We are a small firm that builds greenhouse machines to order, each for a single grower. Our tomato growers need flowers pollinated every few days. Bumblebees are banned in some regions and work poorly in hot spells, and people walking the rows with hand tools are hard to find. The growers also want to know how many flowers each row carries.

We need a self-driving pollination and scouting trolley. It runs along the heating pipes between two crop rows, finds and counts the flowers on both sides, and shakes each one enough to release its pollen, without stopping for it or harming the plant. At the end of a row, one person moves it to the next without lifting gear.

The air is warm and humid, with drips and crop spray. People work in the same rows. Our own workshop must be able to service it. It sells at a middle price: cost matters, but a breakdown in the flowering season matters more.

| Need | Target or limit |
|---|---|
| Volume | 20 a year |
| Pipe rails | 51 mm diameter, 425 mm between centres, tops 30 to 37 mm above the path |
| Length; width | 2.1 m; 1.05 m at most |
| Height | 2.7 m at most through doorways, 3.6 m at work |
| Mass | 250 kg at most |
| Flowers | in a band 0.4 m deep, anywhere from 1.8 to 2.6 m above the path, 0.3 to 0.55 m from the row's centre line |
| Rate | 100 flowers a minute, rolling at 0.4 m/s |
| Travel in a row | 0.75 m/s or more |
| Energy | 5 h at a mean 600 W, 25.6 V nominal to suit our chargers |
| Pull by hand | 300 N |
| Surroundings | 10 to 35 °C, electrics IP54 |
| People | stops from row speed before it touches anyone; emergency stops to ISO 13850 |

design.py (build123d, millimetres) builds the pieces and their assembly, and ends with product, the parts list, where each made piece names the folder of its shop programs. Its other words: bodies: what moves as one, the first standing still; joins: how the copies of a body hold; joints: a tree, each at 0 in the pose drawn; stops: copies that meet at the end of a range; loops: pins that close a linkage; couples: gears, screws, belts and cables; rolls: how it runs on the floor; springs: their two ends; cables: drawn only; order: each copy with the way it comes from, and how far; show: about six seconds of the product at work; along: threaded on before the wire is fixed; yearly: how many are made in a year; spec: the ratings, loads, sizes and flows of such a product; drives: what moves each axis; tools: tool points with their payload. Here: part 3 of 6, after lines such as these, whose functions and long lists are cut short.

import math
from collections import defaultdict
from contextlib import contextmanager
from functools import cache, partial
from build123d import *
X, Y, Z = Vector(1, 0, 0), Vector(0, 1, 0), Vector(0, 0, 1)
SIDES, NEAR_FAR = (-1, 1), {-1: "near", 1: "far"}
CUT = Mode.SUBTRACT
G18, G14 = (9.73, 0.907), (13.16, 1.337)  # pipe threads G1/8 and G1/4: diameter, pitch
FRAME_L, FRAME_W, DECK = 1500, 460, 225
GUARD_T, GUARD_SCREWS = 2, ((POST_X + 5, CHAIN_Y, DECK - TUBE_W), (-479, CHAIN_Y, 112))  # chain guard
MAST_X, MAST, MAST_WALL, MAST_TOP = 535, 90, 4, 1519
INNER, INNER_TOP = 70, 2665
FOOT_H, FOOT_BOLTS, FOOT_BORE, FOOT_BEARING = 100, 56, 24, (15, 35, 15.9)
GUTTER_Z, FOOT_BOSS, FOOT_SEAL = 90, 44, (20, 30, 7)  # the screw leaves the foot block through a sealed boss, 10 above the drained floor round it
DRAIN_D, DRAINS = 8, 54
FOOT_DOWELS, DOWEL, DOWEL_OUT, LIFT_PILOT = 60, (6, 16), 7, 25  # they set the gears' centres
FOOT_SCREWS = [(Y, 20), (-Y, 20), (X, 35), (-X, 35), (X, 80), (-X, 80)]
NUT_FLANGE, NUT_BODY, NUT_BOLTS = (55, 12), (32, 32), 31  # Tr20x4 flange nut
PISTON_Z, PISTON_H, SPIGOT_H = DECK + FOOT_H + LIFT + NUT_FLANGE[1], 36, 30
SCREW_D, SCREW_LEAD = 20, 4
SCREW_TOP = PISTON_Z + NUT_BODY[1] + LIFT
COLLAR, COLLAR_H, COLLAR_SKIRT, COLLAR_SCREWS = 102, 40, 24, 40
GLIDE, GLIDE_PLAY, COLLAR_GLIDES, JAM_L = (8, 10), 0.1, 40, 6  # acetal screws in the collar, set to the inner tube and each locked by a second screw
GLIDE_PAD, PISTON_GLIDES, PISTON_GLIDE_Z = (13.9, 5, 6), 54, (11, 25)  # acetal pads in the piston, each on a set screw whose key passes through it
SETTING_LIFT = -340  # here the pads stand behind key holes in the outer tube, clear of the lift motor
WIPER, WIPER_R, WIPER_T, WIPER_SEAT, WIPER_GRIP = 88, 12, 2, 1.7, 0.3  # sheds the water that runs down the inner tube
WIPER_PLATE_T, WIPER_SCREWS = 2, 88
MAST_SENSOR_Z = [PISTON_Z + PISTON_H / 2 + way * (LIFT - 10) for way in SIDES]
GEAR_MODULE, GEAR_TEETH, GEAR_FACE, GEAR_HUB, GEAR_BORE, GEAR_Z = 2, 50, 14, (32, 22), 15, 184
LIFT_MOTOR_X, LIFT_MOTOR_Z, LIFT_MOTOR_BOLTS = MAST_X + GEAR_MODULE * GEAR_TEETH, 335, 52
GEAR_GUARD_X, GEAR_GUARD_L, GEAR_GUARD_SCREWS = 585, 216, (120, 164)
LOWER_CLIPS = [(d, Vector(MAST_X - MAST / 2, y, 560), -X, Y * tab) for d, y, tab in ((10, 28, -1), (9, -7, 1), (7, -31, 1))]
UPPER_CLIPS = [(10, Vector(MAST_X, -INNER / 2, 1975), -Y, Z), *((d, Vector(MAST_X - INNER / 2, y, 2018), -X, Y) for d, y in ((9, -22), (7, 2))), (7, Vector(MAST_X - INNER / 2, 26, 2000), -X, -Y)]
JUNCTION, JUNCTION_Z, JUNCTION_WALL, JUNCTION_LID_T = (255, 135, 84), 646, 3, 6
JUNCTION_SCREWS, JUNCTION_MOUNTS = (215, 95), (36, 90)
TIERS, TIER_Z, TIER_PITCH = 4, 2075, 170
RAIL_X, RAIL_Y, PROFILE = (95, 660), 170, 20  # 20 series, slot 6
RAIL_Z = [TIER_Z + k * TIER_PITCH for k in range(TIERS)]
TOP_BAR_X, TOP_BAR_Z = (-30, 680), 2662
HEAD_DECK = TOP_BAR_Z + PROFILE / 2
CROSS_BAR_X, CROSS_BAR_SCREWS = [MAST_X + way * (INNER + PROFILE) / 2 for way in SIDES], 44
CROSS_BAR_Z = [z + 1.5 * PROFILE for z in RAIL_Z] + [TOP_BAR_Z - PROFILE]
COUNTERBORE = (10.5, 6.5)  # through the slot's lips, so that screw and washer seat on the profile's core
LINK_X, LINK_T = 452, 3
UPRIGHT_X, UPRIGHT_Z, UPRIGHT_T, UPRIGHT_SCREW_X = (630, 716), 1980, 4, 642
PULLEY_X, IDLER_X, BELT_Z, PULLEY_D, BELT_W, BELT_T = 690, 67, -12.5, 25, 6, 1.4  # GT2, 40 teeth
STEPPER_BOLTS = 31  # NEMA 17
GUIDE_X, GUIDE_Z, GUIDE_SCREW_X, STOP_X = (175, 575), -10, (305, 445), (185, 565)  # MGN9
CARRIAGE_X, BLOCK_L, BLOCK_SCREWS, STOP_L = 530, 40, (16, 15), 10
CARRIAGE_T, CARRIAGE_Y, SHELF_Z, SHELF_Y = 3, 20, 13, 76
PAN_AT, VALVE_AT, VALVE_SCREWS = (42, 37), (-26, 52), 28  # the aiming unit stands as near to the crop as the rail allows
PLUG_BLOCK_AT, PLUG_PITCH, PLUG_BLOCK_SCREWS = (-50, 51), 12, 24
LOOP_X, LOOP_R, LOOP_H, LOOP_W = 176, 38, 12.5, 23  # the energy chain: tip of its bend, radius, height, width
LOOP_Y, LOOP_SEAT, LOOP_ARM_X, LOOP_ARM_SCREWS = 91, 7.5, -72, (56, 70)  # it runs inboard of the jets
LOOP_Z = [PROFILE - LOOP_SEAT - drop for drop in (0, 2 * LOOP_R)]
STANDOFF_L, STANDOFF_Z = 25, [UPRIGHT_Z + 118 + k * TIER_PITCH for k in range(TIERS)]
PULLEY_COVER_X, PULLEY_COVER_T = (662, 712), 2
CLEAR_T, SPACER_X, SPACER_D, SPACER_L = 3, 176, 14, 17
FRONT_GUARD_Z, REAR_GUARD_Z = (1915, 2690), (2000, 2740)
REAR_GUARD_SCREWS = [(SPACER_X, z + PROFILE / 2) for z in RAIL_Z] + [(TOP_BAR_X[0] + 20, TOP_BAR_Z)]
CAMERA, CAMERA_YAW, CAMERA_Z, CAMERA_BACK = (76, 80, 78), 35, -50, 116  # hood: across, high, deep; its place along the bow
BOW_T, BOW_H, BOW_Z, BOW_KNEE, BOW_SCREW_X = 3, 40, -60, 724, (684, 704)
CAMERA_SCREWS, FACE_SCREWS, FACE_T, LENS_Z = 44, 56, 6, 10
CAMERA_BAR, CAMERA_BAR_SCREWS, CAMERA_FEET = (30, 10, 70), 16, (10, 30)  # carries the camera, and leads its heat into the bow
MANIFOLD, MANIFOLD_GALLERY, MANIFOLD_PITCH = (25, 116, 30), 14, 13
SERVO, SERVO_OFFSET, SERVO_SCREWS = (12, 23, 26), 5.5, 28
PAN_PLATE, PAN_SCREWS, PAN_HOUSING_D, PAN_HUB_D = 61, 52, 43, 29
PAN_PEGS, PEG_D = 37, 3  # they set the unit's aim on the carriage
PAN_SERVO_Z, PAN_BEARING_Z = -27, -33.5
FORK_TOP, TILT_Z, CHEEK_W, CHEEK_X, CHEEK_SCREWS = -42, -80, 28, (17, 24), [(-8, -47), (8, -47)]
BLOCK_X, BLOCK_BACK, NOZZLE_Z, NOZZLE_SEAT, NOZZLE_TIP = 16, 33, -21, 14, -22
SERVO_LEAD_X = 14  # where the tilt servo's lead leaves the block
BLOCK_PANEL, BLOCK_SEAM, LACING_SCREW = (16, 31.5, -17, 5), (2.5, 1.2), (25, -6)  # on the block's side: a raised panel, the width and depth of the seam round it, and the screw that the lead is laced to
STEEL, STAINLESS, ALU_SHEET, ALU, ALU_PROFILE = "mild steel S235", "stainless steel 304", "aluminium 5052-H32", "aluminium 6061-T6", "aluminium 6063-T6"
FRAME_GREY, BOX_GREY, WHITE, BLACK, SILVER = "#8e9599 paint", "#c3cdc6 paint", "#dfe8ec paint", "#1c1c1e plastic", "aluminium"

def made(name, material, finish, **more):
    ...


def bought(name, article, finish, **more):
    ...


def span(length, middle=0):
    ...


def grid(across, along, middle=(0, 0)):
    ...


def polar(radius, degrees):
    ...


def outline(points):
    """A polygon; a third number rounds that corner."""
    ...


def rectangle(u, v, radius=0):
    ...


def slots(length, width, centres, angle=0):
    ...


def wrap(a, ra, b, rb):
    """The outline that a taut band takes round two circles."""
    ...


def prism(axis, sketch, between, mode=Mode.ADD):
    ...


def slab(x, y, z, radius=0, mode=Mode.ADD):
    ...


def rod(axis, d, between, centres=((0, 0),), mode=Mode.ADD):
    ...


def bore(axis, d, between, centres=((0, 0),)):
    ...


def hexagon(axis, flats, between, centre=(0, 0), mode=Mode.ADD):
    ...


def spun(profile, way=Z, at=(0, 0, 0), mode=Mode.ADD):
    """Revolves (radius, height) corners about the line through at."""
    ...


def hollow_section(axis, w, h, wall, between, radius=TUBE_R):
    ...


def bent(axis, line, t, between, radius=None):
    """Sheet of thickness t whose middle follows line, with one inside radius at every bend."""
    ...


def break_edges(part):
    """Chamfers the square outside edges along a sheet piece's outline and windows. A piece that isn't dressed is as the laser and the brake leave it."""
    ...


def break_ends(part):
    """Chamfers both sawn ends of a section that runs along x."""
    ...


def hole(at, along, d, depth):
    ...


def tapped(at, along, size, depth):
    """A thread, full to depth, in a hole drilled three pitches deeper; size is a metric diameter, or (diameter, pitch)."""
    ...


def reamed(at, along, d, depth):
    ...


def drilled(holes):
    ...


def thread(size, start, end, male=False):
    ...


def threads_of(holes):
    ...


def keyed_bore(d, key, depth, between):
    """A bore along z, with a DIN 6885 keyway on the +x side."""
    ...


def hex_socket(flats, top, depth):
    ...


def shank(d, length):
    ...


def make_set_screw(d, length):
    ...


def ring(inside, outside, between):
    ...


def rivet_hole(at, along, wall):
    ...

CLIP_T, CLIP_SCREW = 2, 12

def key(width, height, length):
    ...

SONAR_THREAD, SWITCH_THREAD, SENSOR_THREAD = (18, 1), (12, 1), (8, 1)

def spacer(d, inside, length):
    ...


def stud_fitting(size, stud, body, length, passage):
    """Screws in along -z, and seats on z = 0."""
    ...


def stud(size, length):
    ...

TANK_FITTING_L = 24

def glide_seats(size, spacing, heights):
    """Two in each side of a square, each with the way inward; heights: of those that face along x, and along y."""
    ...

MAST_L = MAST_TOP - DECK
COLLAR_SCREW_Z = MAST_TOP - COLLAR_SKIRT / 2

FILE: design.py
MAST_HOLES = [*(hole(way * MAST / 2 + Z * z, -way, 8.5, MAST_WALL + 2) for way, z in FOOT_SCREWS),
              *(tapped((x, side * MAST / 2, COLLAR_SCREW_Z - DECK), Y * -side, 4, MAST_WALL + 2) for side in SIDES for x in span(COLLAR_SCREWS)),
              *(tapped((x, -MAST / 2, z), Y, 4, MAST_WALL + 2) for x, z in grid(*JUNCTION_MOUNTS, (0, JUNCTION_Z - DECK))),
              *(tapped((-MAST / 2, 0, z - DECK), X, SENSOR_THREAD, MAST_WALL + 2) for z in MAST_SENSOR_Z),
              *(tapped(seat + tab * CLIP_SCREW - Vector(MAST_X, 0, DECK), -way, 4, MAST_WALL + 2) for _, seat, way, tab in LOWER_CLIPS),
              *(hole((x, MAST / 2, GUTTER_Z + 2), -Y, DRAIN_D, MAST_WALL + 2) for x in span(DRAINS)),  # their lower edges lie 2 under the foot block's floor
              hole((0, MAST / 2, FOOT_H + NUT_FLANGE[1] / 2), -Y, 8, MAST_WALL + 2),  # a grease gun's point reaches the lowered nut's nipple here
              *(hole(at + Z * (PISTON_Z + SETTING_LIFT - DECK), way, 5.5, MAST_WALL + 2) for at, way in glide_seats(MAST, PISTON_GLIDES, PISTON_GLIDE_Z))]
MAST_R = 6


@made("Outer mast", ALU_PROFILE, "#c9d3d2 aluminium")
def make_outer_mast():
    with BuildPart() as part:
        hollow_section("z", MAST, MAST, MAST_WALL, (0, MAST_L), MAST_R)
        drilled(MAST_HOLES)
    return part.part


INNER_Z = PISTON_Z + PISTON_H
INNER_L = INNER_TOP - INNER_Z
INNER_HOLES = [*(hole(way * INNER / 2 + Z * SPIGOT_H / 2, -way, 5.5, MAST_WALL + 2) for way in (X, -X, Y, -Y)),
               *(rivet_hole((way * INNER / 2, y, z - INNER_Z), X * -way, MAST_WALL) for way in SIDES for y in span(CROSS_BAR_SCREWS) for z in CROSS_BAR_Z),
               *(tapped(seat + tab * CLIP_SCREW - Vector(MAST_X, 0, INNER_Z), -way, 4, MAST_WALL + 2) for _, seat, way, tab in UPPER_CLIPS)]


@made("Inner mast", ALU_PROFILE, "#b4bcba aluminium")
def make_inner_mast():
    with BuildPart() as part:
        hollow_section("z", INNER, INNER, MAST_WALL, (0, INNER_L), MAST_R)
        drilled(INNER_HOLES)
    return part.part


TUBE_PLAY, GLIDE_GAP = 0.4, 1.2  # foot, spigot and collar seat are milled to the measured tubes of each batch; the sliding faces clear any tube within EN 755-8
FOOT_SIZE, PISTON_SIZE, SPIGOT_SIZE, PLUG_R = MAST - 2 * MAST_WALL - TUBE_PLAY, MAST - 2 * MAST_WALL - 2 * GLIDE_GAP, INNER - 2 * MAST_WALL - TUBE_PLAY, 5
FOOT_DOWEL_HOLES = [reamed((0, y, 0), Z, DOWEL[0], 11) for y in span(FOOT_DOWELS)]
FOOT_BOLT_HOLES = [tapped((x, y, 0), Z, 10, 24) for x, y in grid(FOOT_BOLTS, FOOT_BOLTS)]
FOOT_SIDE_HOLES = [tapped(way * FOOT_SIZE / 2 + Z * z, -way, 8, 16) for way, z in FOOT_SCREWS]
LEAD_IN, SEAL_SEAT = 0.8, FOOT_SEAL[2] + 0.5


@made("Foot block", ALU, SILVER)
def make_foot_block():
    (_, d, deep), seal_r, ledge = FOOT_BEARING, FOOT_SEAL[1] / 2, FOOT_H - SEAL_SEAT
    with BuildPart() as part:
        slab(span(FOOT_SIZE), span(FOOT_SIZE), (0, GUTTER_Z), PLUG_R)
        chamfer(part.edges().group_by(Axis.Z)[-1], LEAD_IN)
        rod("z", FOOT_BOSS, (GUTTER_Z, FOOT_H))
        spun([(0, 0), (d / 2 + LEAD_IN, 0), (d / 2, LEAD_IN), (d / 2, deep), (FOOT_BORE / 2, deep), (FOOT_BORE / 2, ledge),
              (seal_r, ledge), (seal_r, FOOT_H - LEAD_IN), (seal_r + LEAD_IN, FOOT_H), (0, FOOT_H)], mode=CUT)
        drilled(FOOT_BOLT_HOLES + FOOT_SIDE_HOLES + FOOT_DOWEL_HOLES)
    return part.part


@bought("Shaft seal", "radial shaft seal DIN 3760 AS {} x {} x {}, NBR, with dust lip".format(*FOOT_SEAL), "black rubber", material="rubber NBR", grams=5)
def make_shaft_seal():
    inside, outside, high = FOOT_SEAL[0] / 2, FOOT_SEAL[1] / 2, FOOT_SEAL[2]
    with BuildPart() as part:  # its closed back faces up; without its spring, and with its lips as they lie on the shaft
        spun([(outside, 0), (outside, high - 0.6), (outside - 0.6, high), (inside, high), (inside, high - 0.6), (inside + 0.8, high - 2), (inside, 2), (inside, 1.4),
              (inside + 1.8, 1), (inside + 1.8, high - 1.5), (outside - 1.5, high - 1.5), (outside - 1.5, 0)])
    return part.part


PISTON_BORE, MAGNET_HOLE = NUT_BODY[0] + 0.2, {**hole((-PISTON_SIZE / 2, 0, PISTON_H / 2), X, 5.8, 3.7), "ream": 6.1}
PISTON_NUT_HOLES = [tapped((x, y, 0), Z, 5, 16) for x, y in grid(NUT_BOLTS, NUT_BOLTS)]
PISTON_SIDE_HOLES = [tapped(way * SPIGOT_SIZE / 2 + Z * (PISTON_H + SPIGOT_H / 2), -way, 5, 17) for way in (X, -X, Y, -Y)]


PAD_SEATS = glide_seats(PISTON_SIZE, PISTON_GLIDES, PISTON_GLIDE_Z)
PISTON_GLIDE_HOLES = [*(hole(at, way, GLIDE_PAD[0] + 0.1, GLIDE_PAD[2] - 0.5) for at, way in PAD_SEATS), *(tapped(at, way, GLIDE[0], GLIDE_PAD[2] + GLIDE[1] + 2) for at, way in PAD_SEATS)]
GLIDE_THREAD = [thread(GLIDE[0], (0, 0, 0), (0, 0, -GLIDE[1]), True)]


@made("Glide pad", "acetal (POM)", "white plastic")
def make_glide_pad():
    with BuildPart() as part:
        spacer(*GLIDE_PAD)
    return part.part


@bought("Pad screw", "set screw ISO 4026 M{} x {} with a locking patch, DIN 267-28".format(*GLIDE), "stainless steel", material=STAINLESS, grams=3, threads=GLIDE_THREAD)
def make_pad_screw():
    return make_set_screw(*GLIDE)


@bought("Glide screw", "acetal set screw M{} x {}, flat at both ends".format(*GLIDE), "white plastic", material="acetal (POM)", grams=1, threads=GLIDE_THREAD)
def make_glide_screw():
    return make_set_screw(*GLIDE)


@made("Piston", ALU, SILVER)
def make_piston():
    with BuildPart() as part:
        slab(span(PISTON_SIZE), span(PISTON_SIZE), (0, PISTON_H), PLUG_R)
        slab(span(SPIGOT_SIZE), span(SPIGOT_SIZE), (PISTON_H, PISTON_H + SPIGOT_H), PLUG_R)
        chamfer(part.edges().group_by(Axis.Z)[-1] + part.edges().group_by(Axis.Z)[0], LEAD_IN)
        bore("z", PISTON_BORE, (0, PISTON_H + SPIGOT_H))
        drilled([*PISTON_NUT_HOLES, *PISTON_SIDE_HOLES, *PISTON_GLIDE_HOLES, MAGNET_HOLE])
    return part.part


@bought("Magnet", "MAGNET 6x3", "nickel")
def make_magnet():
    with BuildPart() as part:
        rod("z", 6, (0, 3))
    return part.part


COLLAR_SEAT, COLLAR_WINDOW, COLLAR_R = MAST + TUBE_PLAY, INNER + 2 * GLIDE_GAP, 8
COLLAR_TOP = COLLAR_H - COLLAR_SKIRT
COLLAR_GLIDE_HOLES = [tapped(at, way, GLIDE[0], (COLLAR - INNER) / 2 + 2) for at, way in glide_seats(COLLAR, COLLAR_GLIDES, [COLLAR_TOP / 2] * 2)]
WIPER_HOLES = [tapped((x, y, COLLAR_TOP), -Z, 4, 9) for x, y in grid(WIPER_SCREWS, WIPER_SCREWS)]
COLLAR_HOLES = [hole((x, side * COLLAR / 2, -COLLAR_SKIRT / 2), Y * -side, 4.5, 9) for side in SIDES for x in span(COLLAR_SCREWS)]


@made("Collar", "acetal (POM)", "#c3cac8 plastic")
def make_collar():
    with BuildPart() as part:
        slab(span(COLLAR), span(COLLAR), (-COLLAR_SKIRT, COLLAR_TOP), COLLAR_R)
        slab(span(COLLAR_SEAT), span(COLLAR_SEAT), (-COLLAR_SKIRT, 0), MAST_R, CUT)
        slab(span(COLLAR_WINDOW), span(COLLAR_WINDOW), (0, COLLAR_TOP), MAST_R, CUT)
        slab(span(WIPER), span(WIPER), (COLLAR_TOP - WIPER_SEAT, COLLAR_TOP), WIPER_R, CUT)
        drilled(COLLAR_HOLES + COLLAR_GLIDE_HOLES + WIPER_HOLES)
    return part.part


@made("Wiper", "rubber EPDM", "black rubber")
def make_wiper():
    """Drawn free: its window is smaller than the tube, and its plate squeezes it by 15%."""
    outside, window = WIPER - 1, INNER - 2 * WIPER_GRIP
    with BuildPart() as part:
        slab(span(outside), span(outside), (0, WIPER_T), WIPER_R)
        slab(span(window), span(window), (0, WIPER_T), MAST_R - WIPER_GRIP, CUT)
    return part.part


@made("Wiper plate", ALU_SHEET, "#c9d3d2 aluminium")
def make_wiper_plate():
    through = (0, WIPER_PLATE_T)
    with BuildPart() as part:
        slab(span(COLLAR), span(COLLAR), through, COLLAR_R)
        slab(span(INNER + 5), span(INNER + 5), through, MAST_R + 2.5, CUT)
        bore("z", 4.5, through, grid(WIPER_SCREWS, WIPER_SCREWS))
    return part.part


FOOT_BEARING_NAME = "double-row angular contact ball bearing 3202-2RS, 15 x 35 x 15.9"


@bought("Foot bearing outer", FOOT_BEARING_NAME, "steel", material="bearing steel 100Cr6", grams=45)
def make_foot_bearing_outer():
    with BuildPart() as part:
        ring(22, FOOT_BEARING[1], (0, FOOT_BEARING[2]))
    return part.part


@bought("Foot bearing inner", FOOT_BEARING_NAME, "steel", material="bearing steel 100Cr6", grams=22)
def make_foot_bearing_inner():
    with BuildPart() as part:
        ring(FOOT_BEARING[0], 21.6, (0, FOOT_BEARING[2]))
    return part.part


LEAD_SCREW = "trapezoidal lead screw Tr20x4 with machined ends, plain and ground where the seal runs, and bronze flange nut with M6 grease port"
SHAFT_END, SHAFT_KEY_Z = GEAR_Z + 0.5 - DECK, GEAR_Z + GEAR_HUB[1] / 2 - DECK
SHAFT_END_HOLE = tapped((0, 0, SHAFT_END), Z, 6, 16)
SCREW_TOP_HOLE = tapped((0, 0, SCREW_TOP - DECK), -Z, 6, 16)


def gear_seat(top):
    """A 15 mm shaft end with its keyway, from top down."""
    r = GEAR_BORE / 2
    spun([(0, SHAFT_END), (r - 0.8, SHAFT_END), (r, SHAFT_END + 0.8), (r, top), (0, top)])
    prism("x", slots(18, 5, [(0, SHAFT_KEY_Z)], 90), (r - 3, r), CUT)
    drilled([SHAFT_END_HOLE])


@bought("Lead screw", LEAD_SCREW, "steel", material="steel C45", grams=1900, threads=threads_of([SHAFT_END_HOLE, SCREW_TOP_HOLE]))
def make_lead_screw():
    with BuildPart() as part:
        gear_seat(FOOT_BEARING[2])
        rod("z", SCREW_D, (FOOT_BEARING[2], SCREW_TOP - DECK))
        drilled([SCREW_TOP_HOLE])
    return part.part

GREASE_PORT = tapped((0, NUT_FLANGE[0] / 2, -NUT_FLANGE[1] / 2), -Y, 6, 7)


@bought("Lead nut", LEAD_SCREW, "bronze", material="phosphor bronze", grams=330, threads=threads_of([GREASE_PORT]))
def make_lead_nut():
    with BuildPart() as part:
        rod("z", NUT_FLANGE[0], (-NUT_FLANGE[1], 0))
        rod("z", NUT_BODY[0], (0, NUT_BODY[1]))
        bore("z", SCREW_D + 0.1, (-NUT_FLANGE[1], NUT_BODY[1]))
        bore("z", 5.5, (-NUT_FLANGE[1], 0), grid(NUT_BOLTS, NUT_BOLTS))
        bore("z", 9.5, (-NUT_FLANGE[1], -6), grid(NUT_BOLTS, NUT_BOLTS))
        drilled([GREASE_PORT])
        bore("y", 3, (0, NUT_FLANGE[0] / 2), [(0, GREASE_PORT["at"][2])])
    return part.part


@bought("Grease nipple", "funnel grease nipple DIN 3405 A M6", "zinc steel", material=STEEL, grams=2, threads=stud(6, 6))
def make_grease_nipple():
    with BuildPart() as part:
        spun([*shank(6, 6), (0, 0)])
        hexagon("z", 7, (0, 3))
        spun([(0, 1.5), (1, 1.5), (2.5, 3), (0, 3)], mode=CUT)
    return part.part


END_WASHER, GEAR_SPACER = (28, 6.6, 4), (21, GEAR_BORE + 0.2, DECK - GEAR_Z - GEAR_HUB[1])


@made("End washer", STAINLESS, "stainless steel")
def make_end_washer():
    with BuildPart() as part:
        spacer(*END_WASHER)
    return part.part


@made("Gear spacer", STAINLESS, "stainless steel")
def make_gear_spacer():
    with BuildPart() as part:
        spacer(*GEAR_SPACER)
    return part.part


@bought("Gear key", "parallel key DIN 6885 A 5x5x18", "steel", material="steel C45")
def make_gear_key():
    with BuildPart() as part:
        key(5, 5, 18)
    return part.part


GEAR_KEY = (5, 2.3)  # DIN 6885: width, depth in the hub
GEAR_BACKLASH, GEAR_TIP = 0.15, GEAR_MODULE * (GEAR_TEETH / 2 + 1)
GEAR_PROFILE = [(GEAR_TIP, 0), (GEAR_TIP, GEAR_FACE), (GEAR_HUB[0] / 2, GEAR_FACE), (GEAR_HUB[0] / 2, GEAR_HUB[1] - 0.8), (GEAR_HUB[0] / 2 - 0.8, GEAR_HUB[1])]


def involute_teeth(module, teeth, backlash):
    pitch, pressure = module * teeth / 2, math.radians(20)
    involute = lambda angle: math.tan(angle) - angle
    half = lambda r: math.degrees((math.pi * module / 2 - backlash) / (2 * pitch) + involute(pressure) - involute(math.acos(pitch * math.cos(pressure) / r)))
    radii = (pitch - 1.25 * module, pitch - 0.3 * module, pitch + module)
    flanks = [[polar(r, 360 * k / teeth + way * half(r)) for r in radii[::-way]] for k in range(teeth) for way in SIDES]
    with BuildSketch() as sketch:
        with BuildLine():
            for flank, following in zip(flanks, flanks[1:] + flanks[:1]):
                ThreePointArc(*flank)
                Line(flank[-1], following[0])
        make_face()
    return sketch.sketch


@made("Lift gear", "steel C45", "blackened steel")
def make_lift_gear():
    with BuildPart() as part:
        spun([(0, GEAR_FACE), *GEAR_PROFILE[2:], (0, GEAR_HUB[1])])
        prism("z", involute_teeth(GEAR_MODULE, GEAR_TEETH, GEAR_BACKLASH), (0, GEAR_FACE))
        keyed_bore(GEAR_BORE, *GEAR_KEY, (0, GEAR_HUB[1]))
    return part.part


@made("Gear guard", STAINLESS, "stainless steel")
def make_gear_guard():
    t, wall, drop, foot = GUARD_T, 62, 48, GEAR_GUARD_SCREWS[1] / 2 + 11
    with BuildPart() as part:
        bent("x", [(-foot, -t / 2), (-wall, -t / 2), (-wall, -drop), (wall, -drop), (wall, -t / 2), (foot, -t / 2)], t, span(GEAR_GUARD_L))
        bore("z", 6, (-t, 0), grid(*GEAR_GUARD_SCREWS))
    return part.part


LIFT_MOTOR = "right-angle planetary gear motor 24 V 150 W, 2.6 N m at 400 rpm, with encoder, IP54"
LIFT_MOTOR_HOLES = [tapped((x, y, 0), Z, 6, 11) for x, y in grid(LIFT_MOTOR_BOLTS, LIFT_MOTOR_BOLTS)]


@bought("Lift motor", LIFT_MOTOR, "#252d33 paint", material=ALU, grams=2700, threads=threads_of(LIFT_MOTOR_HOLES))
def make_lift_motor():
    axis = LIFT_MOTOR_Z - DECK
    with BuildPart() as part:
        slab(span(70), span(70), (0, 18), 8)
        rod("z", 58, (18, axis - 36))
        for z in range(26, 70, 14):
            rod("z", 68, (z, z + 5))
        slab(span(72), span(72), (axis - 36, axis + 58), 6)
        rod("y", 66, (-150, 0), [(0, axis)])
        spun([(0, -5), (LIFT_PILOT / 2 - 0.5, -5), (LIFT_PILOT / 2 - 0.02, -4.5), (LIFT_PILOT / 2 - 0.02, 0), (0, 0)])
        bore("z", 21.2, (-5, 30))
        drilled(LIFT_MOTOR_HOLES)
    return part.part


@bought("Lift motor cap", LIFT_MOTOR, "#d3dbdb plastic", material="PA6", grams=60)
def make_lift_motor_cap():
    with BuildPart() as part:
        spun([(0, -184), (35, -184, 3), (35, -150), (0, -150)], Y, (0, 0, LIFT_MOTOR_Z - DECK))
    return part.part


@bought("Lift shaft", LIFT_MOTOR, "steel", material="steel C45", grams=150, threads=threads_of([SHAFT_END_HOLE]))
def make_lift_shaft():
    with BuildPart() as part:
        gear_seat(0)
        rod("z", 21, (0, 30))
    return part.part


# ---------------------------------------------------------------- Head frame
SLOT = [(3.1, 10), (3.1, 8.2), (5.5, 8.2), (5.5, 6.5), (2.9, 3.9), (-2.9, 3.9), (-5.5, 6.5), (-5.5, 8.2), (-3.1, 8.2), (-3.1, 10)]
CORE_D = 4.2
RAIL_HOLLOW = [(u * a, v * b) for u, v, way in ((1, 1, 1), (-1, 1, -1), (-1, -1, 1), (1, -1, -1)) for a, b in [(8.2, 2.7), (6.2, 2.7), (2.8, 6.1)][::way]]


def profile_outline(cells):
    """A slotted profile one cell wide and so many high, anticlockwise."""
    centres = [PROFILE * (k - (cells - 1) / 2) for k in range(cells)]
    half, top, points = PROFILE / 2, centres[-1], []
    for quarter, (middles, corner) in enumerate((([top], (-1, 1)), (centres[::-1], (-1, -1)), ([-top], (1, -1)), (centres, (1, 1)))):
        for middle in middles:
            turned = [Vector(p).rotate(Axis.Z, 90 * quarter) for p in SLOT]
            points += [(round(p.X, 1), round(p.Y + middle, 1)) for p in turned]
        x, y = corner[0] * half, corner[1] * (top + half)
        points += [(x - corner[0] * 0.8, y), (x, y - corner[1] * 0.8)][::1 if quarter % 2 == 0 else -1]
    return points


def profile(cells, between):
    prism("x", outline(profile_outline(cells)), between)
    bore("x", CORE_D, between, [(0, PROFILE * (k - (cells - 1) / 2)) for k in range(cells)])


RAIL_L, CROSS_BAR_L, TOP_BAR_L = RAIL_X[1] - RAIL_X[0], 2 * RAIL_Y + PROFILE, TOP_BAR_X[1] - TOP_BAR_X[0]
RAIL_HOLES = [tapped((0, 0, z), X, 5, 13) for z in span(PROFILE)]
CROSS_BAR_HOLES = [*(hole((x, 0, PROFILE / 2), -Z, 5.5, PROFILE + 1) for x in span(2 * RAIL_Y)), *(hole((x, -PROFILE / 2, 0), Y, 5.5, PROFILE + 1) for x in span(CROSS_BAR_SCREWS))]
PROFILE_GREY = "#bdb9ae aluminium"


def counterbored(holes):
    d, deep = COUNTERBORE
    drilled(holes)
    for h in holes:
        spun([(0, 0), (d / 2, 0), (d / 2, deep), (0, deep)], h["along"], h["at"], CUT)


@made("Rail", ALU_PROFILE, PROFILE_GREY)
def make_rail():
    with BuildPart() as part:
        profile(2, (0, RAIL_L))
        prism("x", outline(RAIL_HOLLOW), (0, RAIL_L), CUT)
        drilled(RAIL_HOLES)
    return part.part


@made("Cross bar", ALU_PROFILE, PROFILE_GREY)
def make_cross_bar():
    with BuildPart() as part:
        profile(1, span(CROSS_BAR_L))
        counterbored(CROSS_BAR_HOLES)
        break_ends(part)
    return part.part


TOP_BAR_HOLES = [hole((x - TOP_BAR_X[0], 0, PROFILE / 2), -Z, 5.5, PROFILE + 1) for x in CROSS_BAR_X]


@made("Top bar", ALU_PROFILE, PROFILE_GREY)
def make_top_bar():
    with BuildPart() as part:
        profile(1, (0, TOP_BAR_L))
        counterbored(TOP_BAR_HOLES)
    return part.part


@bought("Slot nut", "T-slot nut M5 for slot 6, with a spring ball that keeps it where it is set", "zinc steel", material=STEEL, grams=2, threads=[thread(5, (0, 0, -0.8), (0, 0, -5.2))])
def make_slot_nut():
    half = [(3, -0.8), (3, -1.8), (5, -1.8), (5, -3.6), (3.4, -5.2)]
    with BuildPart() as part:
        prism("x", outline(half + [(-y, z) for y, z in half[::-1]]), span(10))
        bore("z", 5, (-6, 0))
    return part.part


LINK_RISE = TOP_BAR_Z - RAIL_Z[-1] - PROFILE / 2


@made("Top link", ALU_SHEET, SILVER)
def make_top_link():
    with BuildPart() as part:
        slab(span(18), (-8, LINK_RISE + 8), (0, LINK_T), 3)
        bore("z", 5.5, (0, LINK_T), [(0, 0), (0, LINK_RISE)])
    return part.part


UPRIGHT_SCREWS = [(UPRIGHT_SCREW_X, z) for rail in RAIL_Z for z in span(PROFILE, rail)] + [(UPRIGHT_SCREW_X, TOP_BAR_Z), (UPRIGHT_SCREW_X + 26, TOP_BAR_Z)]
from_upright = lambda points: [(x - PULLEY_X, z - UPRIGHT_Z) for x, z in points]
STANDOFF_AT = [(PULLEY_X, z + 24) for z in STANDOFF_Z]
BOW_SCREWS = [(x, rail + BOW_Z) for rail in RAIL_Z for x in BOW_SCREW_X]
UPRIGHT_HOLES = [tapped((x, z, UPRIGHT_T), -Z, 4, UPRIGHT_T + 2) for x, z in from_upright(STANDOFF_AT + BOW_SCREWS)]


@made("Upright", ALU_SHEET, "#c9c9c3 aluminium")
def make_upright(dressed=True):
    through, motors = (0, UPRIGHT_T), from_upright([(PULLEY_X, z + BELT_Z) for z in RAIL_Z])
    with BuildPart() as part:
        slab([x - PULLEY_X for x in UPRIGHT_X], (0, HEAD_DECK - 1 - UPRIGHT_Z), through, 4)
        bore("z", 5.5, through, from_upright(UPRIGHT_SCREWS))
        prism("z", slots(25.5, 22.5, motors), through, CUT)  # the belts are tensioned in these
        prism("z", slots(6.4, 3.4, [p for motor in motors for p in grid(STEPPER_BOLTS, STEPPER_BOLTS, motor)]), through, CUT)
        drilled(UPRIGHT_HOLES)
        if dressed:
            break_edges(part)
    return part.part


@bought("Hex spacer", "hexagon spacer M4 x 25, stud and socket", "nickel", material="brass C360", grams=8,
        threads=[thread(4, (0, 0, 0), (0, 0, -6), True), thread(4, (0, 0, STANDOFF_L), (0, 0, STANDOFF_L - 10))])
def make_hex_spacer():
    with BuildPart() as part:
        hexagon("z", 8, (0, STANDOFF_L))
        rod("z", 4, (-6, 0))
        bore("z", 4, (STANDOFF_L - 10, STANDOFF_L))
    return part.part


@made("Pulley cover", ALU_SHEET, "#cfd1cd aluminium")
def make_pulley_cover(dressed=True):
    with BuildPart() as part:
        slab([x - PULLEY_X for x in PULLEY_COVER_X], (24, TOP_BAR_Z - UPRIGHT_Z), (0, PULLEY_COVER_T), 4)
        bore("z", 4.5, (0, PULLEY_COVER_T), from_upright(STANDOFF_AT))
        if dressed:
            break_edges(part)
    return part.part


FRONT_GUARD_Y = RAIL_Y - PROFILE / 2 + STANDOFF_L + PULLEY_COVER_T + CLEAR_T / 2
REAR_GUARD_Y = RAIL_Y + PROFILE / 2 + SPACER_L + CLEAR_T / 2
GUARD_R = 24


def nose(points):
    return [(x, -y) for x, y in points] + points[::-1]


@made("Front guard", "PET", "clear")
def make_front_guard():
    with BuildPart() as part:
        bent("z", nose([(-22, FRONT_GUARD_Y), (160, FRONT_GUARD_Y), (312, 82)]), CLEAR_T, [z - UPRIGHT_Z for z in FRONT_GUARD_Z], GUARD_R)
        bore("y", 5, span(2 * FRONT_GUARD_Y + CLEAR_T), from_upright(STANDOFF_AT))
    return part.part


@made("Rear guard", "PET", "clear")
def make_rear_guard():
    low, high = [z - TIER_Z for z in REAR_GUARD_Z]
    both, edge, tip = span(2 * REAR_GUARD_Y + CLEAR_T), -170, 12
    screws = [(x - SPACER_X, z - TIER_Z) for x, z in REAR_GUARD_SCREWS]
    tabs = [corner for _, z in screws[:-1] for corner in ((edge, z - 16, 8), (tip, z - 10, 6), (tip, z + 10, 6), (edge, z + 16, 8))]
    with BuildPart() as part:
        bent("z", nose([(tip + 4, REAR_GUARD_Y), (-222, REAR_GUARD_Y), (-312, 62)]), CLEAR_T, (low, high), GUARD_R)
        prism("y", outline([(edge, low), *tabs, (edge, high), (tip + 4, high), (tip + 4, low)]), both, CUT)
        bore("y", 6, both, screws)
    return part.part


GUARD_SPACER = (SPACER_D, 5.5, SPACER_L)


@made("Guard spacer", ALU, "#8c2f22 aluminium")
def make_guard_spacer():
    with BuildPart() as part:
        spacer(*GUARD_SPACER)
    return part.part


# ---------------------------------------------------------------- Slides: y runs inboard from the middle of the rail
GUIDE = "miniature ball guide MGN9H, stainless, rail 400 with sealed block"
GUIDE_L, GUIDE_H, GUIDE_SEAT = GUIDE_X[1] - GUIDE_X[0], 6.5, 3
NUT_STRIP = (8, 3)
NUT_STRIP_HOLES = [tapped((x - GUIDE_X[0], 0, NUT_STRIP[1] / 2), -Z, 3, NUT_STRIP[1] + 1.5) for x in STOP_X + GUIDE_SCREW_X]
BLOCK_HOLES = [thread(3, (x, y, 10), (x, y, 6.8)) for x, y in grid(*BLOCK_SCREWS)]


@bought("Guide rail", GUIDE, "stainless steel", material="stainless steel 420", grams=150)
def make_guide_rail():
    holes = [(x, 0) for x in range(10, GUIDE_L, 20)]
    with BuildPart() as part:
        slab((0, GUIDE_L), span(9), (0, GUIDE_H))
        for side in SIDES:
            slab((0, GUIDE_L), (side * 3.7, side * 4.5), (3.6, 5.2), mode=CUT)
        bore("z", 3.5, (0, GUIDE_H), holes)
        bore("z", 6, (GUIDE_SEAT, GUIDE_H), holes)
    return part.part


@bought("Guide block", GUIDE, "stainless steel", material="stainless steel 420", grams=26, threads=BLOCK_HOLES)
def make_guide_block():
    half = [(4.55, 2), (4.55, 3.65), (3.75, 3.65), (3.75, 5.15), (4.55, 5.15), (4.55, GUIDE_H + 0.1)]
    with BuildPart() as part:
        prism("x", outline([(10, 10), (10, 2), *half, *[(-y, z) for y, z in half[::-1]], (-10, 2), (-10, 10)]), span(BLOCK_L))
        bore("z", 3, (6.4, 10), grid(*BLOCK_SCREWS))
    return part.part


@made("Nut strip", STAINLESS, "stainless steel")
def make_nut_strip():
    with BuildPart() as part:
        slab((0, GUIDE_L), span(NUT_STRIP[0]), span(NUT_STRIP[1]))
        drilled(NUT_STRIP_HOLES)
    return part.part


STOP_H = 9


@made("Slide stop", "PA12", BLACK)
def make_slide_stop():
    with BuildPart() as part:
        slab(span(STOP_L), span(15), (1, STOP_H), 1)
        slab(span(STOP_L), span(9.5), (0, GUIDE_H), mode=CUT)
        drilled([{**hole((0, 0, STOP_H), -Z, 3.4, STOP_H), "countersink": 6.72}])
    return part.part


IDLER_BASE, IDLER_GAP = 6, 12.3
IDLER = "GT2 idler pulley 25 x 10 on ball bearings, with 5 mm sleeve"


@made("Idler bracket", "PA12", "#39423f plastic")
def make_idler_bracket():
    axle = (IDLER_X - RAIL_X[0], BELT_Z)
    with BuildPart() as part:
        prism("y", outline([(0, PROFILE), (-14, PROFILE, 4), (-58, BELT_Z + 2, 9), (-32, -32, 8), (0, -32)]), span(PROFILE))
        prism("y", rectangle((-70, -IDLER_BASE), (-34, 22)), span(IDLER_GAP), CUT)
        for z in span(PULLEY_D + BELT_T, BELT_Z):
            slab((-IDLER_BASE, 0), span(BELT_W + 3), span(4, z), mode=CUT)
        bore("x", 5.5, (-IDLER_BASE, 0), [(0, z) for z in span(PROFILE)])
        bore("y", 5.2, span(PROFILE), [axle])
    return part.part


def belt_wheel():
    r = PULLEY_D / 2
    return [(r + 2, -4.6), (r + 2, -3.6), (r, -3.6), (r, 3.6), (r + 2, 3.6), (r + 2, 4.6)]


@bought("Idler", IDLER, SILVER, material=ALU, grams=14)
def make_idler():
    with BuildPart() as part:
        spun([(3.55, -4.6), *belt_wheel(), (3.55, 4.6)])
    return part.part


@bought("Idler sleeve", IDLER, "steel", material="bearing steel 100Cr6", grams=3)
def make_idler_sleeve():
    end = IDLER_GAP / 2
    with BuildPart() as part:
        spun([(2.55, -end), (4.5, -end), (4.5, -4.7), (3.5, -4.7), (3.5, 4.7), (4.5, 4.7), (4.5, end), (2.55, end)])
    return part.part


PULLEY_SET_Z, SHAFT_FLAT = 8, 2


@bought("Pulley", "GT2 timing pulley, 40 teeth, for 6 mm belt, bore 5 with set screw", SILVER, material=ALU, grams=17, threads=[thread(3, (8, 0, PULLEY_SET_Z), (2.5, 0, PULLEY_SET_Z))])
def make_pulley():
    with BuildPart() as part:
        spun([(2.5, -4.6), *belt_wheel(), (8, 4.6), (8, 11.5), (2.5, 11.5)])
        bore("x", 3, (0, 8), [(0, PULLEY_SET_Z)])
    return part.part


STEPPER = "closed-loop stepper motor NEMA 17, 0.45 N m, 24 V 1.5 A, with built-in driver and encoder, RS-485"
STEPPER_L, STEPPER_HOLES = 60, [tapped((x, y, 0), -Z, 3, 5) for x, y in grid(STEPPER_BOLTS, STEPPER_BOLTS)]


@bought("Stepper", STEPPER, "#17181a paint", material=STEEL, grams=340, threads=threads_of(STEPPER_HOLES))
def make_stepper():
    with BuildPart() as part:
        slab(span(42.3), span(42.3), (-STEPPER_L, 0))
        chamfer(part.edges().filter_by(Axis.Z), 3.5)
        rod("z", 22, (0, 2))
        bore("z", 5.1, (-20, 2))
        drilled(STEPPER_HOLES)
    return part.part


@bought("Stepper shaft", STEPPER, "steel", material="stainless steel 303", grams=7)
def make_stepper_shaft():
    with BuildPart() as part:
        spun([(0, -20), (2.5, -20), (2.5, 24.5), (2, 25), (0, 25)])
        slab((SHAFT_FLAT, 3), span(5), (6, 25), mode=CUT)
    return part.part


PAN_POSTS, PAN_PINS = ([(x, SERVO_OFFSET) for x in span(spacing)] for spacing in (PAN_SCREWS, PAN_PEGS))


def carriage(hand):
    """hand 1: the aiming unit hangs toward +x; -1: its mirror image."""
    t, y = CARRIAGE_T, CARRIAGE_Y + CARRIAGE_T / 2
    leg, shelf = (CARRIAGE_Y, CARRIAGE_Y + t), (SHELF_Z, SHELF_Z + t)
    bent("x", [(y, 0), (y, SHELF_Z + t / 2), (SHELF_Y, SHELF_Z + t / 2)], t, ((LOOP_ARM_X - 8) * hand, 20 * hand))
    slab((10 * hand, (PAN_AT[0] + PAN_PLATE / 2 + 2) * hand), span(26, PAN_AT[1] + SERVO_OFFSET), shelf, 5)
    prism("y", rectangle(span(27), (-24, 4), 3), leg)
    bore("y", 3.4, leg, grid(*BLOCK_SCREWS, (0, GUIDE_Z)))
    bore("z", 3.4, shelf, [(u * hand, w) for (u, v), spacing in ((VALVE_AT, VALVE_SCREWS), (PLUG_BLOCK_AT, PLUG_BLOCK_SCREWS)) for w in span(spacing, v)])
    bore("z", 4, shelf, [(LOOP_ARM_X * hand, v) for v in LOOP_ARM_SCREWS])
    drilled(carriage_holes(hand))


def carriage_holes(hand):
    on_shelf = lambda points: [((PAN_AT[0] + x) * hand, PAN_AT[1] + y, SHELF_Z + CARRIAGE_T) for x, y in points]
    return [*(tapped(at, -Z, 3, CARRIAGE_T + 1.5) for at in on_shelf(PAN_POSTS)), *(hole(at, -Z, PEG_D, CARRIAGE_T + 2) for at in on_shelf(PAN_PINS))]


@made("Right carriage", ALU_SHEET, SILVER)
def make_right_carriage():
    with BuildPart() as part:
        carriage(1)
    return part.part


@made("Left carriage", ALU_SHEET, SILVER)
def make_left_carriage():
    with BuildPart() as part:
        carriage(1)
        mirror(about=Plane.YZ, mode=Mode.REPLACE)
    return part.part


CLAMP_T, CLAMP_L, CLAMP_FACE, KEEPERS = 4, 26, -3.5, [(-8, -30), (8, -30)]


@made("Belt clamp", "PA12", "#dfe3e4 plastic")
def make_belt_clamp():
    back, belt = CARRIAGE_Y + CARRIAGE_T, BELT_Z - PULLEY_D / 2
    with BuildPart() as part:
        prism("x", outline([(back, -12.5), (back + CLAMP_T, -12.5), (back + CLAMP_T, -56, 1), (back, -56, 1), (back, -34, 2), (CLAMP_FACE, -34, 1), (CLAMP_FACE, -21.5, 1), (8, -21.5, 1), (10, -25), (back, -25)]), span(CLAMP_L))
        slab(span(CLAMP_L), (CLAMP_FACE, BELT_W / 2), (belt - BELT_T, belt - 0.5), mode=CUT)  # each end of the belt is pushed in sideways, and a washer keeps it in
        for x in range(-11, 12, 2):
            slab(span(1.2, x), (CLAMP_FACE, BELT_W / 2), (belt - BELT_T, belt + 0.2), mode=CUT)  # GT2 teeth
        bore("y", 2.6, (CLAMP_FACE, 8), KEEPERS)
        prism("y", rectangle(span(14), (-51, -37), 4), (back, back + CLAMP_T), CUT)  # an eye to tie the leads to, behind the jet
        bore("y", 3.4, (back, back + CLAMP_T), [(x, GUIDE_Z - BLOCK_SCREWS[1] / 2) for x in span(BLOCK_SCREWS[0])])
    return part.part


VALVE_H, VALVE_HOLES = 28, [tapped((0, y, 0), -Z, 3, 6) for y in span(VALVE_SCREWS)]
VALVE_INLET, VALVE_OUTLET = 12, (27, -18)


@bought("Valve", "fast solenoid valve 2/2, 24 V 3 W, 3 ms, 200 l/min (C 0.82), to 8 bar, push-in ports 6 and 4", "#20242b plastic", material="PA6-GF30", grams=55, threads=threads_of(VALVE_HOLES))
def make_valve():
    with BuildPart() as part:
        slab(span(16), span(42), (-VALVE_H, 0), 2)
        rod("z", 11, (-VALVE_H - 6, -VALVE_H), [(0, VALVE_INLET)])
        rod("y", 9, (0, VALVE_OUTLET[0]), [(0, VALVE_OUTLET[1])])
        drilled(VALVE_HOLES)
    return part.part


PLUG_BLOCK_H, PLUG_L, PLUG_THREAD = 16, 20, (8, 1)
PLUG_PORTS = [(0, (k - 1.5) * PLUG_PITCH) for k in range(4)]
PLUG_BLOCK_HOLES = [tapped((0, y, 0), -Z, 3, 6) for y in span(PLUG_BLOCK_SCREWS)]


@bought("Plug block", "passive distributor with four keyed M8 sockets, one of six poles into three of three poles, 30 V 4 A, IP67", BLACK, material="PA6-GF30", grams=18,
        threads=[*threads_of(PLUG_BLOCK_HOLES), *(thread(PLUG_THREAD, (*p, -PLUG_BLOCK_H), (*p, 6 - PLUG_BLOCK_H)) for p in PLUG_PORTS)])
def make_plug_block():
    with BuildPart() as part:
        slab(span(14), span(4 * PLUG_PITCH), (-PLUG_BLOCK_H, 0), 2)
        bore("z", PLUG_THREAD[0], (-PLUG_BLOCK_H, 6 - PLUG_BLOCK_H), PLUG_PORTS)
        drilled(PLUG_BLOCK_HOLES)
    return part.part


@bought("Plug", "keyed plug M8 with screw ring and strain relief, 30 V 4 A, IP67", BLACK, material="TPU", grams=4, threads=stud(PLUG_THREAD, 5))
def make_plug():
    with BuildPart() as part:
        spun([(0, -5), (4, -5), (4, 0), (4.8, 0), (4.8, 12), (3.4, PLUG_L), (0, PLUG_L)])
    return part.part


LOOP_END, LOOP_FLOOR = (-36, -12), 3.5


@bought("Chain end", "end bracket with tie comb for an energy chain 16 x 9 inside, R38", BLACK, material="PA6-GF30", grams=5)
def make_chain_end():
    """The chain leaves along -x; hose and cable are tied to the tongue."""
    with BuildPart() as part:
        slab(LOOP_END, span(LOOP_W), (-LOOP_H / 2, LOOP_SEAT))
        slab(LOOP_END, span(16), span(8), mode=CUT)
        slab((LOOP_END[0], 9), span(LOOP_W), (LOOP_SEAT - LOOP_FLOOR, LOOP_SEAT))
        drilled([{**hole((0, 0, LOOP_SEAT - LOOP_FLOOR), Z, 5.5, LOOP_FLOOR + 1), "countersink": 11.2}])
    return part.part


LOOP_ARM_T = 6


@made("Chain arm", "PA12", BLACK)
def make_chain_arm():
    seat, end = LOOP_Z[1] - LOOP_SEAT, LOOP_Y + LOOP_W / 2
    with BuildPart() as part:
        prism("x", outline([(50, SHELF_Z), (SHELF_Y, SHELF_Z), (SHELF_Y, seat, 3), (end, seat), (end, seat - LOOP_ARM_T, 2), (66, seat - LOOP_ARM_T, 6), (66, -20, 20), (50, -2, 4)]), span(12))
        bore("z", 2.8, (SHELF_Z - 12, SHELF_Z), [(0, y) for y in LOOP_ARM_SCREWS])
        bore("z", 5.5, (seat - LOOP_ARM_T, seat), [(0, LOOP_Y)])
    return part.part


# ---------------------------------------------------------------- Aiming units: the nozzle points to -y
SERVO_NAME = "sealed micro servo with hub horn, 7.4 V, 1.1 N m at 1.8 A, steel gears 300 to 1, magnetic position sensor"
SERVO_EARS, SERVO_EAR_Z, HORN = [(0, y) for y in span(SERVO_SCREWS, SERVO_OFFSET)], (-7, -5), (10, 7, (1, 5))


@bought("Servo", SERVO_NAME, "#1673a8 plastic", material=ALU, grams=18)
def make_servo():
    width, length, height = SERVO
    with BuildPart() as part:
        slab(span(width), span(length, SERVO_OFFSET), (-height, 0), 1)
        slab(span(width), span(SERVO_SCREWS + 4.6, SERVO_OFFSET), SERVO_EAR_Z, 1.5)
        bore("z", 2.3, SERVO_EAR_Z, SERVO_EARS)
        bore("z", 5.1, (-6, 0))
    return part.part


def horn_outline(play):
    with BuildSketch() as sketch:
        Circle(HORN[0] / 2 + play)
        Rectangle(HORN[1] + 2 * play, 2 * HORN[0], mode=Mode.INTERSECT)
    return sketch.sketch


@bought("Servo horn", SERVO_NAME, "steel", material="steel C45", grams=3, threads=[thread(2.5, (0, 0, 5), (0, 0, -3))])
def make_servo_horn():
    with BuildPart() as part:
        rod("z", 5, (-6, 1))
        prism("z", horn_outline(0), HORN[2])
        bore("z", 2.5, (-3, 5))
    return part.part


PAN_BEARING, TILT_BEARING = "sealed ball bearing 6802-2RS, 15 x 24 x 5", "sealed ball bearing 624-2RS, 4 x 13 x 5"


@bought("Pan bearing outer", PAN_BEARING, "steel", material="bearing steel 100Cr6", grams=5)
def make_pan_bearing_outer():
    with BuildPart() as part:
        ring(18.4, 24, (0, 5))
    return part.part


@bought("Pan bearing inner", PAN_BEARING, "steel", material="bearing steel 100Cr6", grams=2.4)
def make_pan_bearing_inner():
    with BuildPart() as part:
        ring(15, 17.9, (0, 5))
    return part.part


@bought("Tilt bearing outer", TILT_BEARING, "steel", material="bearing steel 100Cr6", grams=2.3)
def make_tilt_bearing_outer():
    with BuildPart() as part:
        ring(7.4, 13, (0, 5))
    return part.part


@bought("Tilt bearing inner", TILT_BEARING, "steel", material="bearing steel 100Cr6", grams=0.8)
def make_tilt_bearing_inner():
    with BuildPart() as part:
        ring(4, 6.9, (0, 5))
    return part.part


@bought("Insert", "INSERT M4x6", "brass")
def make_insert():
    with BuildPart() as part:
        ring(4, 5, (-6, 0))
    return part.part


GRIP = 0.08  # where a bearing is pressed into nylon, or onto it
PAN_SEAT, PAN_SPIGOT, TILT_SEAT, BEARING_W = 24 - GRIP, 15 + GRIP, 13 - GRIP, 5
UNIT_BLACK, PAN_PLATE_Z = "#2b2a2a plastic", (-13, -7)


@made("Pan housing", "PA12", UNIT_BLACK)
def make_pan_housing():
    middle, posts = [(0, SERVO_OFFSET)], PAN_POSTS
    ledge, seat = PAN_SERVO_Z - SERVO_EAR_Z[1], PAN_BEARING_Z
    with BuildPart() as part:
        rod("z", PAN_HOUSING_D, (seat, PAN_PLATE_Z[1]), middle)
        rod("z", 18, (seat, PAN_PLATE_Z[0]), [(0, SERVO_OFFSET + 14.5)])
        bore("y", 4, (0, PAN_HOUSING_D), [(-7, seat + BEARING_W + 3.5)])  # lets water out of the servo's pocket
        for post in posts:
            prism("z", wrap(middle[0], PAN_HOUSING_D / 2 + 1, post, (PAN_PLATE - PAN_SCREWS) / 2), PAN_PLATE_Z)
        rod("z", PAN_PLATE - PAN_SCREWS - 0.4, (PAN_PLATE_Z[1], 0), posts)
        for x, y in PAN_PINS:
            spun([(0, PAN_PLATE_Z[1]), (2.5, PAN_PLATE_Z[1]), (2.5, 0), (PEG_D / 2 - 0.05, 0), (PEG_D / 2 - 0.05, 2), (1, 2.5), (0, 2.5)], Z, (x, y, 0))
        bore("z", 3.4, (PAN_PLATE_Z[0], 0), posts)
        slab(span(SERVO[0] + 0.6), span(SERVO_SCREWS + 5.4, SERVO_OFFSET), (ledge, 0), 1, CUT)
        slab(span(SERVO[0] + 0.6), span(SERVO[1] + 0.6, SERVO_OFFSET), (PAN_SERVO_Z - 0.1, ledge), 0.6, CUT)
        bore("z", 1.7, (ledge - 5, ledge), SERVO_EARS)
        spun([(0, seat), (12.4, seat), (PAN_SEAT / 2, seat + 0.4), (PAN_SEAT / 2, seat + BEARING_W), (10.5, seat + BEARING_W), (10.5, seat + 5.4), (5.8, seat + 5.4), (5.8, seat + 7), (0, seat + 7)], mode=CUT)
    return part.part


def cheek_outline():
    r = CHEEK_W / 2
    with BuildSketch() as sketch:
        add(outline([(-r, TILT_Z), (r, TILT_Z), (r, FORK_TOP - 12), (r - 1.5, FORK_TOP, 2), (1.5 - r, FORK_TOP, 2), (-r, FORK_TOP - 12)]))
        with Locations((0, TILT_Z)):
            Circle(r)
    return sketch.sketch


PAN_SCREW_Z = -38


@made("Swivel fork", "PA12", UNIT_BLACK)
def make_swivel_fork():
    seat, horn = PAN_BEARING_Z, PAN_SERVO_Z - HORN[2][1]
    with BuildPart() as part:
        prism("x", cheek_outline(), (-CHEEK_X[1], CHEEK_X[0]))
        prism("y", outline([(-CHEEK_X[0], FORK_TOP - 10, 2), (-CHEEK_X[0], TILT_Z - CHEEK_W), (CHEEK_X[1], TILT_Z - CHEEK_W), (CHEEK_X[1], FORK_TOP - 10)]), span(CHEEK_W), CUT)
        spun([(0, FORK_TOP - 2), (12, FORK_TOP - 2), (PAN_HUB_D / 2, FORK_TOP + 0.5), (PAN_HUB_D / 2, seat - 0.7), (8.9, seat - 0.7), (8.9, seat), (PAN_SPIGOT / 2, seat),
              (PAN_SPIGOT / 2, seat + BEARING_W - 0.4), (7.1, seat + BEARING_W), (0, seat + BEARING_W)])
        prism("z", horn_outline(0.1), (horn, 0), CUT)
        bore("z", 2.9, (PAN_SCREW_Z, horn))
        bore("z", 5.4, (FORK_TOP - 10, PAN_SCREW_Z))
        prism("x", Pos(0, TILT_Z) * Rot(0, 0, 90) * horn_outline(0.1), (-CHEEK_X[0], -BLOCK_X - HORN[2][1]), CUT)
        bore("x", 2.9, (-CHEEK_X[1], 0), [(0, TILT_Z)])
        bore("x", 2.3, (6, CHEEK_X[0]), CHEEK_SCREWS)
    return part.part


CHEEK_SINK, TILT_BEARING_X = 2.5, 18


@made("Fork cheek", "PA12", UNIT_BLACK)
def make_fork_cheek():
    inside, outside = CHEEK_X
    with BuildPart() as part:
        prism("x", cheek_outline(), CHEEK_X)
        chamfer(part.edges().group_by(Axis.X)[-1], 0.8)
        spun([(0, outside), (7.5, outside), (TILT_SEAT / 2, outside - 1), (TILT_SEAT / 2, TILT_BEARING_X), (5.3, TILT_BEARING_X), (5.3, inside), (0, inside)], X, (0, 0, TILT_Z), CUT)
        bore("x", 3.2, CHEEK_X, CHEEK_SCREWS)
        for screw in CHEEK_SCREWS:
            hexagon("x", 6, (outside - CHEEK_SINK, outside), screw, CUT)
    return part.part


@made("Tilt block", "PA12", UNIT_BLACK)
def make_tilt_block():
    ledge, ears = -BLOCK_X - SERVO_EAR_Z[0], [(y, 0) for _, y in SERVO_EARS]
    (front, back, low, high), (wide, deep) = BLOCK_PANEL, BLOCK_SEAM
    with BuildPart() as part:
        rod("x", CHEEK_W + 1, span(2 * BLOCK_X))
        prism("x", outline([(0, 9), (BLOCK_BACK, 9, 2), (BLOCK_BACK, NOZZLE_Z - 8, 2), (12, NOZZLE_Z - 8, 4), (-6, -11)]), span(2 * BLOCK_X))
        spun([(0, BLOCK_X), (4.8, BLOCK_X), (4.8, TILT_BEARING_X - 0.6), (3.5, TILT_BEARING_X - 0.6), (3.5, TILT_BEARING_X), (0, TILT_BEARING_X)], X)
        prism("x", rectangle(span(SERVO_SCREWS + 5.4, SERVO_OFFSET), span(SERVO[0] + 0.6), 1), (-BLOCK_X, ledge), CUT)
        prism("x", rectangle(span(SERVO[1] + 0.6, SERVO_OFFSET), span(SERVO[0] + 0.6), 0.6), (ledge, SERVO[2] + 0.3 - BLOCK_X), CUT)
        bore("x", 1.7, (ledge, ledge + 6), ears)
        bore("x", 5, (TILT_BEARING_X - 8, TILT_BEARING_X))
        prism("x", rectangle((6.5, 17.3), span(11), 2), (0, BLOCK_X), CUT)  # the lead leaves the servo's base: its plug goes first through this window, and it is laid in the groove
        slab((SERVO_LEAD_X - 2, BLOCK_X), (12, BLOCK_BACK), span(5), mode=CUT)
        seam = [(front, 10), (front, high), (back, high, 6), (back, low), (front, low, 1), (front, low - wide, 1), (BLOCK_BACK + 1, low - wide), (BLOCK_BACK + 1, 10)]
        prism("x", outline(seam), (BLOCK_X - deep, BLOCK_X), CUT)
        bore("x", 1.7, (BLOCK_X - 7, BLOCK_X), [LACING_SCREW])
        bore("y", 8.3, (NOZZLE_SEAT, BLOCK_BACK), [(0, NOZZLE_Z)])
        bore("y", 11.6, (-10, NOZZLE_SEAT), [(0, NOZZLE_Z)])
    return part.part


NOZZLE_SHANK, NOZZLE_HEAD, JET_D = BLOCK_BACK - NOZZLE_SEAT + 5, NOZZLE_SEAT - NOZZLE_TIP, 2
NOZZLE_THREAD, NOZZLE_THREAD_L = (8, 1), 8  # a nut holds it in the block, and the fitting seals on its end
NOZZLE_PROFILE = [(3.5, -NOZZLE_SHANK), (4, 0.5 - NOZZLE_SHANK), (4, 0), (5.5, 0), (5.5, NOZZLE_HEAD - 16), (2, NOZZLE_HEAD)]
NOZZLE_PORT = {**tapped((0, 0, -NOZZLE_SHANK), Z, 5, 7), "depth": 45}


@made("Nozzle", "brass C360", "brass")
def make_nozzle():
    with BuildPart() as part:
        spun([(0, -NOZZLE_SHANK), *NOZZLE_PROFILE, (0, NOZZLE_HEAD)])
        drilled([NOZZLE_PORT])
        bore("z", JET_D, (0, NOZZLE_HEAD))
    return part.part


FITTING_L = 15


@bought("Nozzle fitting", "push-in fitting M5 for 4 mm tube, with seal", "nickel", material="brass C360", grams=4, threads=stud(5, 5))
def make_nozzle_fitting():
    with BuildPart() as part:
        stud_fitting(5, 5, 10.5, FITTING_L, 2.5)
    return part.part


BRANCH_THREAD = (7, 1)


@bought("Branch fitting", "push-in fitting M7 for 6 mm tube, bore 4, with seal", "nickel", material="brass C360", grams=6, threads=stud(BRANCH_THREAD, 5))
def make_branch_fitting():
    with BuildPart() as part:
        stud_fitting(BRANCH_THREAD, 5, 11.5, FITTING_L + 3, 4)
    return part.part


@bought("Feed fitting", "push-in fitting G1/8 for 10 mm tube, with seal", "nickel", material="brass C360", grams=16, threads=stud(G18, 6))
def make_feed_fitting():
    with BuildPart() as part:
        stud_fitting(G18, 6, 17, TANK_FITTING_L, 6)
    return part.part


@bought("Blanking plug", "blanking plug G1/8 with seal", "nickel", material="brass C360", grams=6, threads=stud(G18, 6))
def make_blanking_plug():
    with BuildPart() as part:
        stud_fitting(G18, 6, 14, 3, 0)
        hex_socket(5, 3, 4)
    return part.part


MANIFOLD_FOOT = 6
MANIFOLD_PORTS = [(k - 3.5) * MANIFOLD_PITCH for k in range(8)]
MANIFOLD_HOLES = [{**tapped((MANIFOLD[0] / 2, MANIFOLD[1] / 2, MANIFOLD_GALLERY), -Y, G18, 9), "depth": MANIFOLD[1] - 8},
                  {**tapped((MANIFOLD[0] / 2, 0, -MANIFOLD_FOOT), Z, G18, 9), "depth": MANIFOLD_FOOT + MANIFOLD_GALLERY},
                  *({**tapped((MANIFOLD[0], y, MANIFOLD_GALLERY), -X, BRANCH_THREAD, 6), "depth": 11} for y in MANIFOLD_PORTS),
                  *(hole((MANIFOLD[0], y, 0), -X, 5.5, MANIFOLD[0] + 2) for y in span(CROSS_BAR_SCREWS))]

@made("Manifold", ALU, SILVER)
def make_manifold():
    with BuildPart() as part:
        slab((0, MANIFOLD[0]), span(MANIFOLD[1]), (-MANIFOLD_FOOT, MANIFOLD[2] - MANIFOLD_FOOT))
        drilled(MANIFOLD_HOLES)
    return part.part


# ---------------------------------------------------------------- Cameras: each looks along its z
BOW_Y = RAIL_Y - PROFILE / 2 - UPRIGHT_T - BOW_T / 2
BOW_ARM = CAMERA_BACK + 48


def camera_seat(side):
    """The middle of a hood's back on the bow, drawn about the upright's pulley line, and the way the camera looks."""
    along, look = Vector(polar(1, -side * CAMERA_YAW)), Vector(polar(1, side * (90 - CAMERA_YAW)))
    return Vector(BOW_KNEE - PULLEY_X, side * BOW_Y) + along * CAMERA_BACK + look * BOW_T / 2, along, look


@made("Camera bow", ALU_SHEET, "#cfd6d6 aluminium")
def make_camera_bow(dressed=True):
    knee, (run, rise) = BOW_KNEE - PULLEY_X, polar(BOW_ARM, CAMERA_YAW)
    with BuildPart() as part:
        bent("z", nose([(-16, BOW_Y), (knee, BOW_Y), (knee + run, BOW_Y - rise)]), BOW_T, span(BOW_H))
        bore("y", 4.5, span(2 * BOW_Y + BOW_T), [(x - PULLEY_X, 0) for x in BOW_SCREW_X])
        for side in SIDES:
            seat, along, look = camera_seat(side)
            drilled([hole(seat + along * u, -look, 4, BOW_T + 1) for u in span(CAMERA_SCREWS)])
            drilled([hole(seat + along * u + Z * (CAMERA_Z + CAMERA_BAR_Y - BOW_Z), -look, 4.5, BOW_T + 1) for u in span(CAMERA_BAR_SCREWS)])
        if dressed:
            break_edges(part)
    return part.part


CAMERA_BODY, HOOD_WALL = (29, 29, 42), 2.4
RING_GAP = 1.6  # the ring round the lens seals the face and is squeezed by a fifth
CAMERA_SEAT = CAMERA[2] - CAMERA_BODY[2] - RING_GAP
CAMERA_BAR_Y = LENS_Z + 2 - (CAMERA_BODY[1] + CAMERA_BAR[1]) / 2
CAMERA_LEAD_Y, CAMERA_PLUG, HOOD_WAY = 18, (18, 9, 18), (20, 11)  # the way passes the lead's USB plug


def hood_body(inset, between, mode=Mode.ADD):
    width, height, depth = CAMERA
    taper = lambda z: 16 * (1 - z / depth) + 2 * inset
    loft([Plane.XY.offset(z) * rectangle(span(width - taper(z)), span(height - taper(z)), 14 - inset) for z in between], mode=mode)
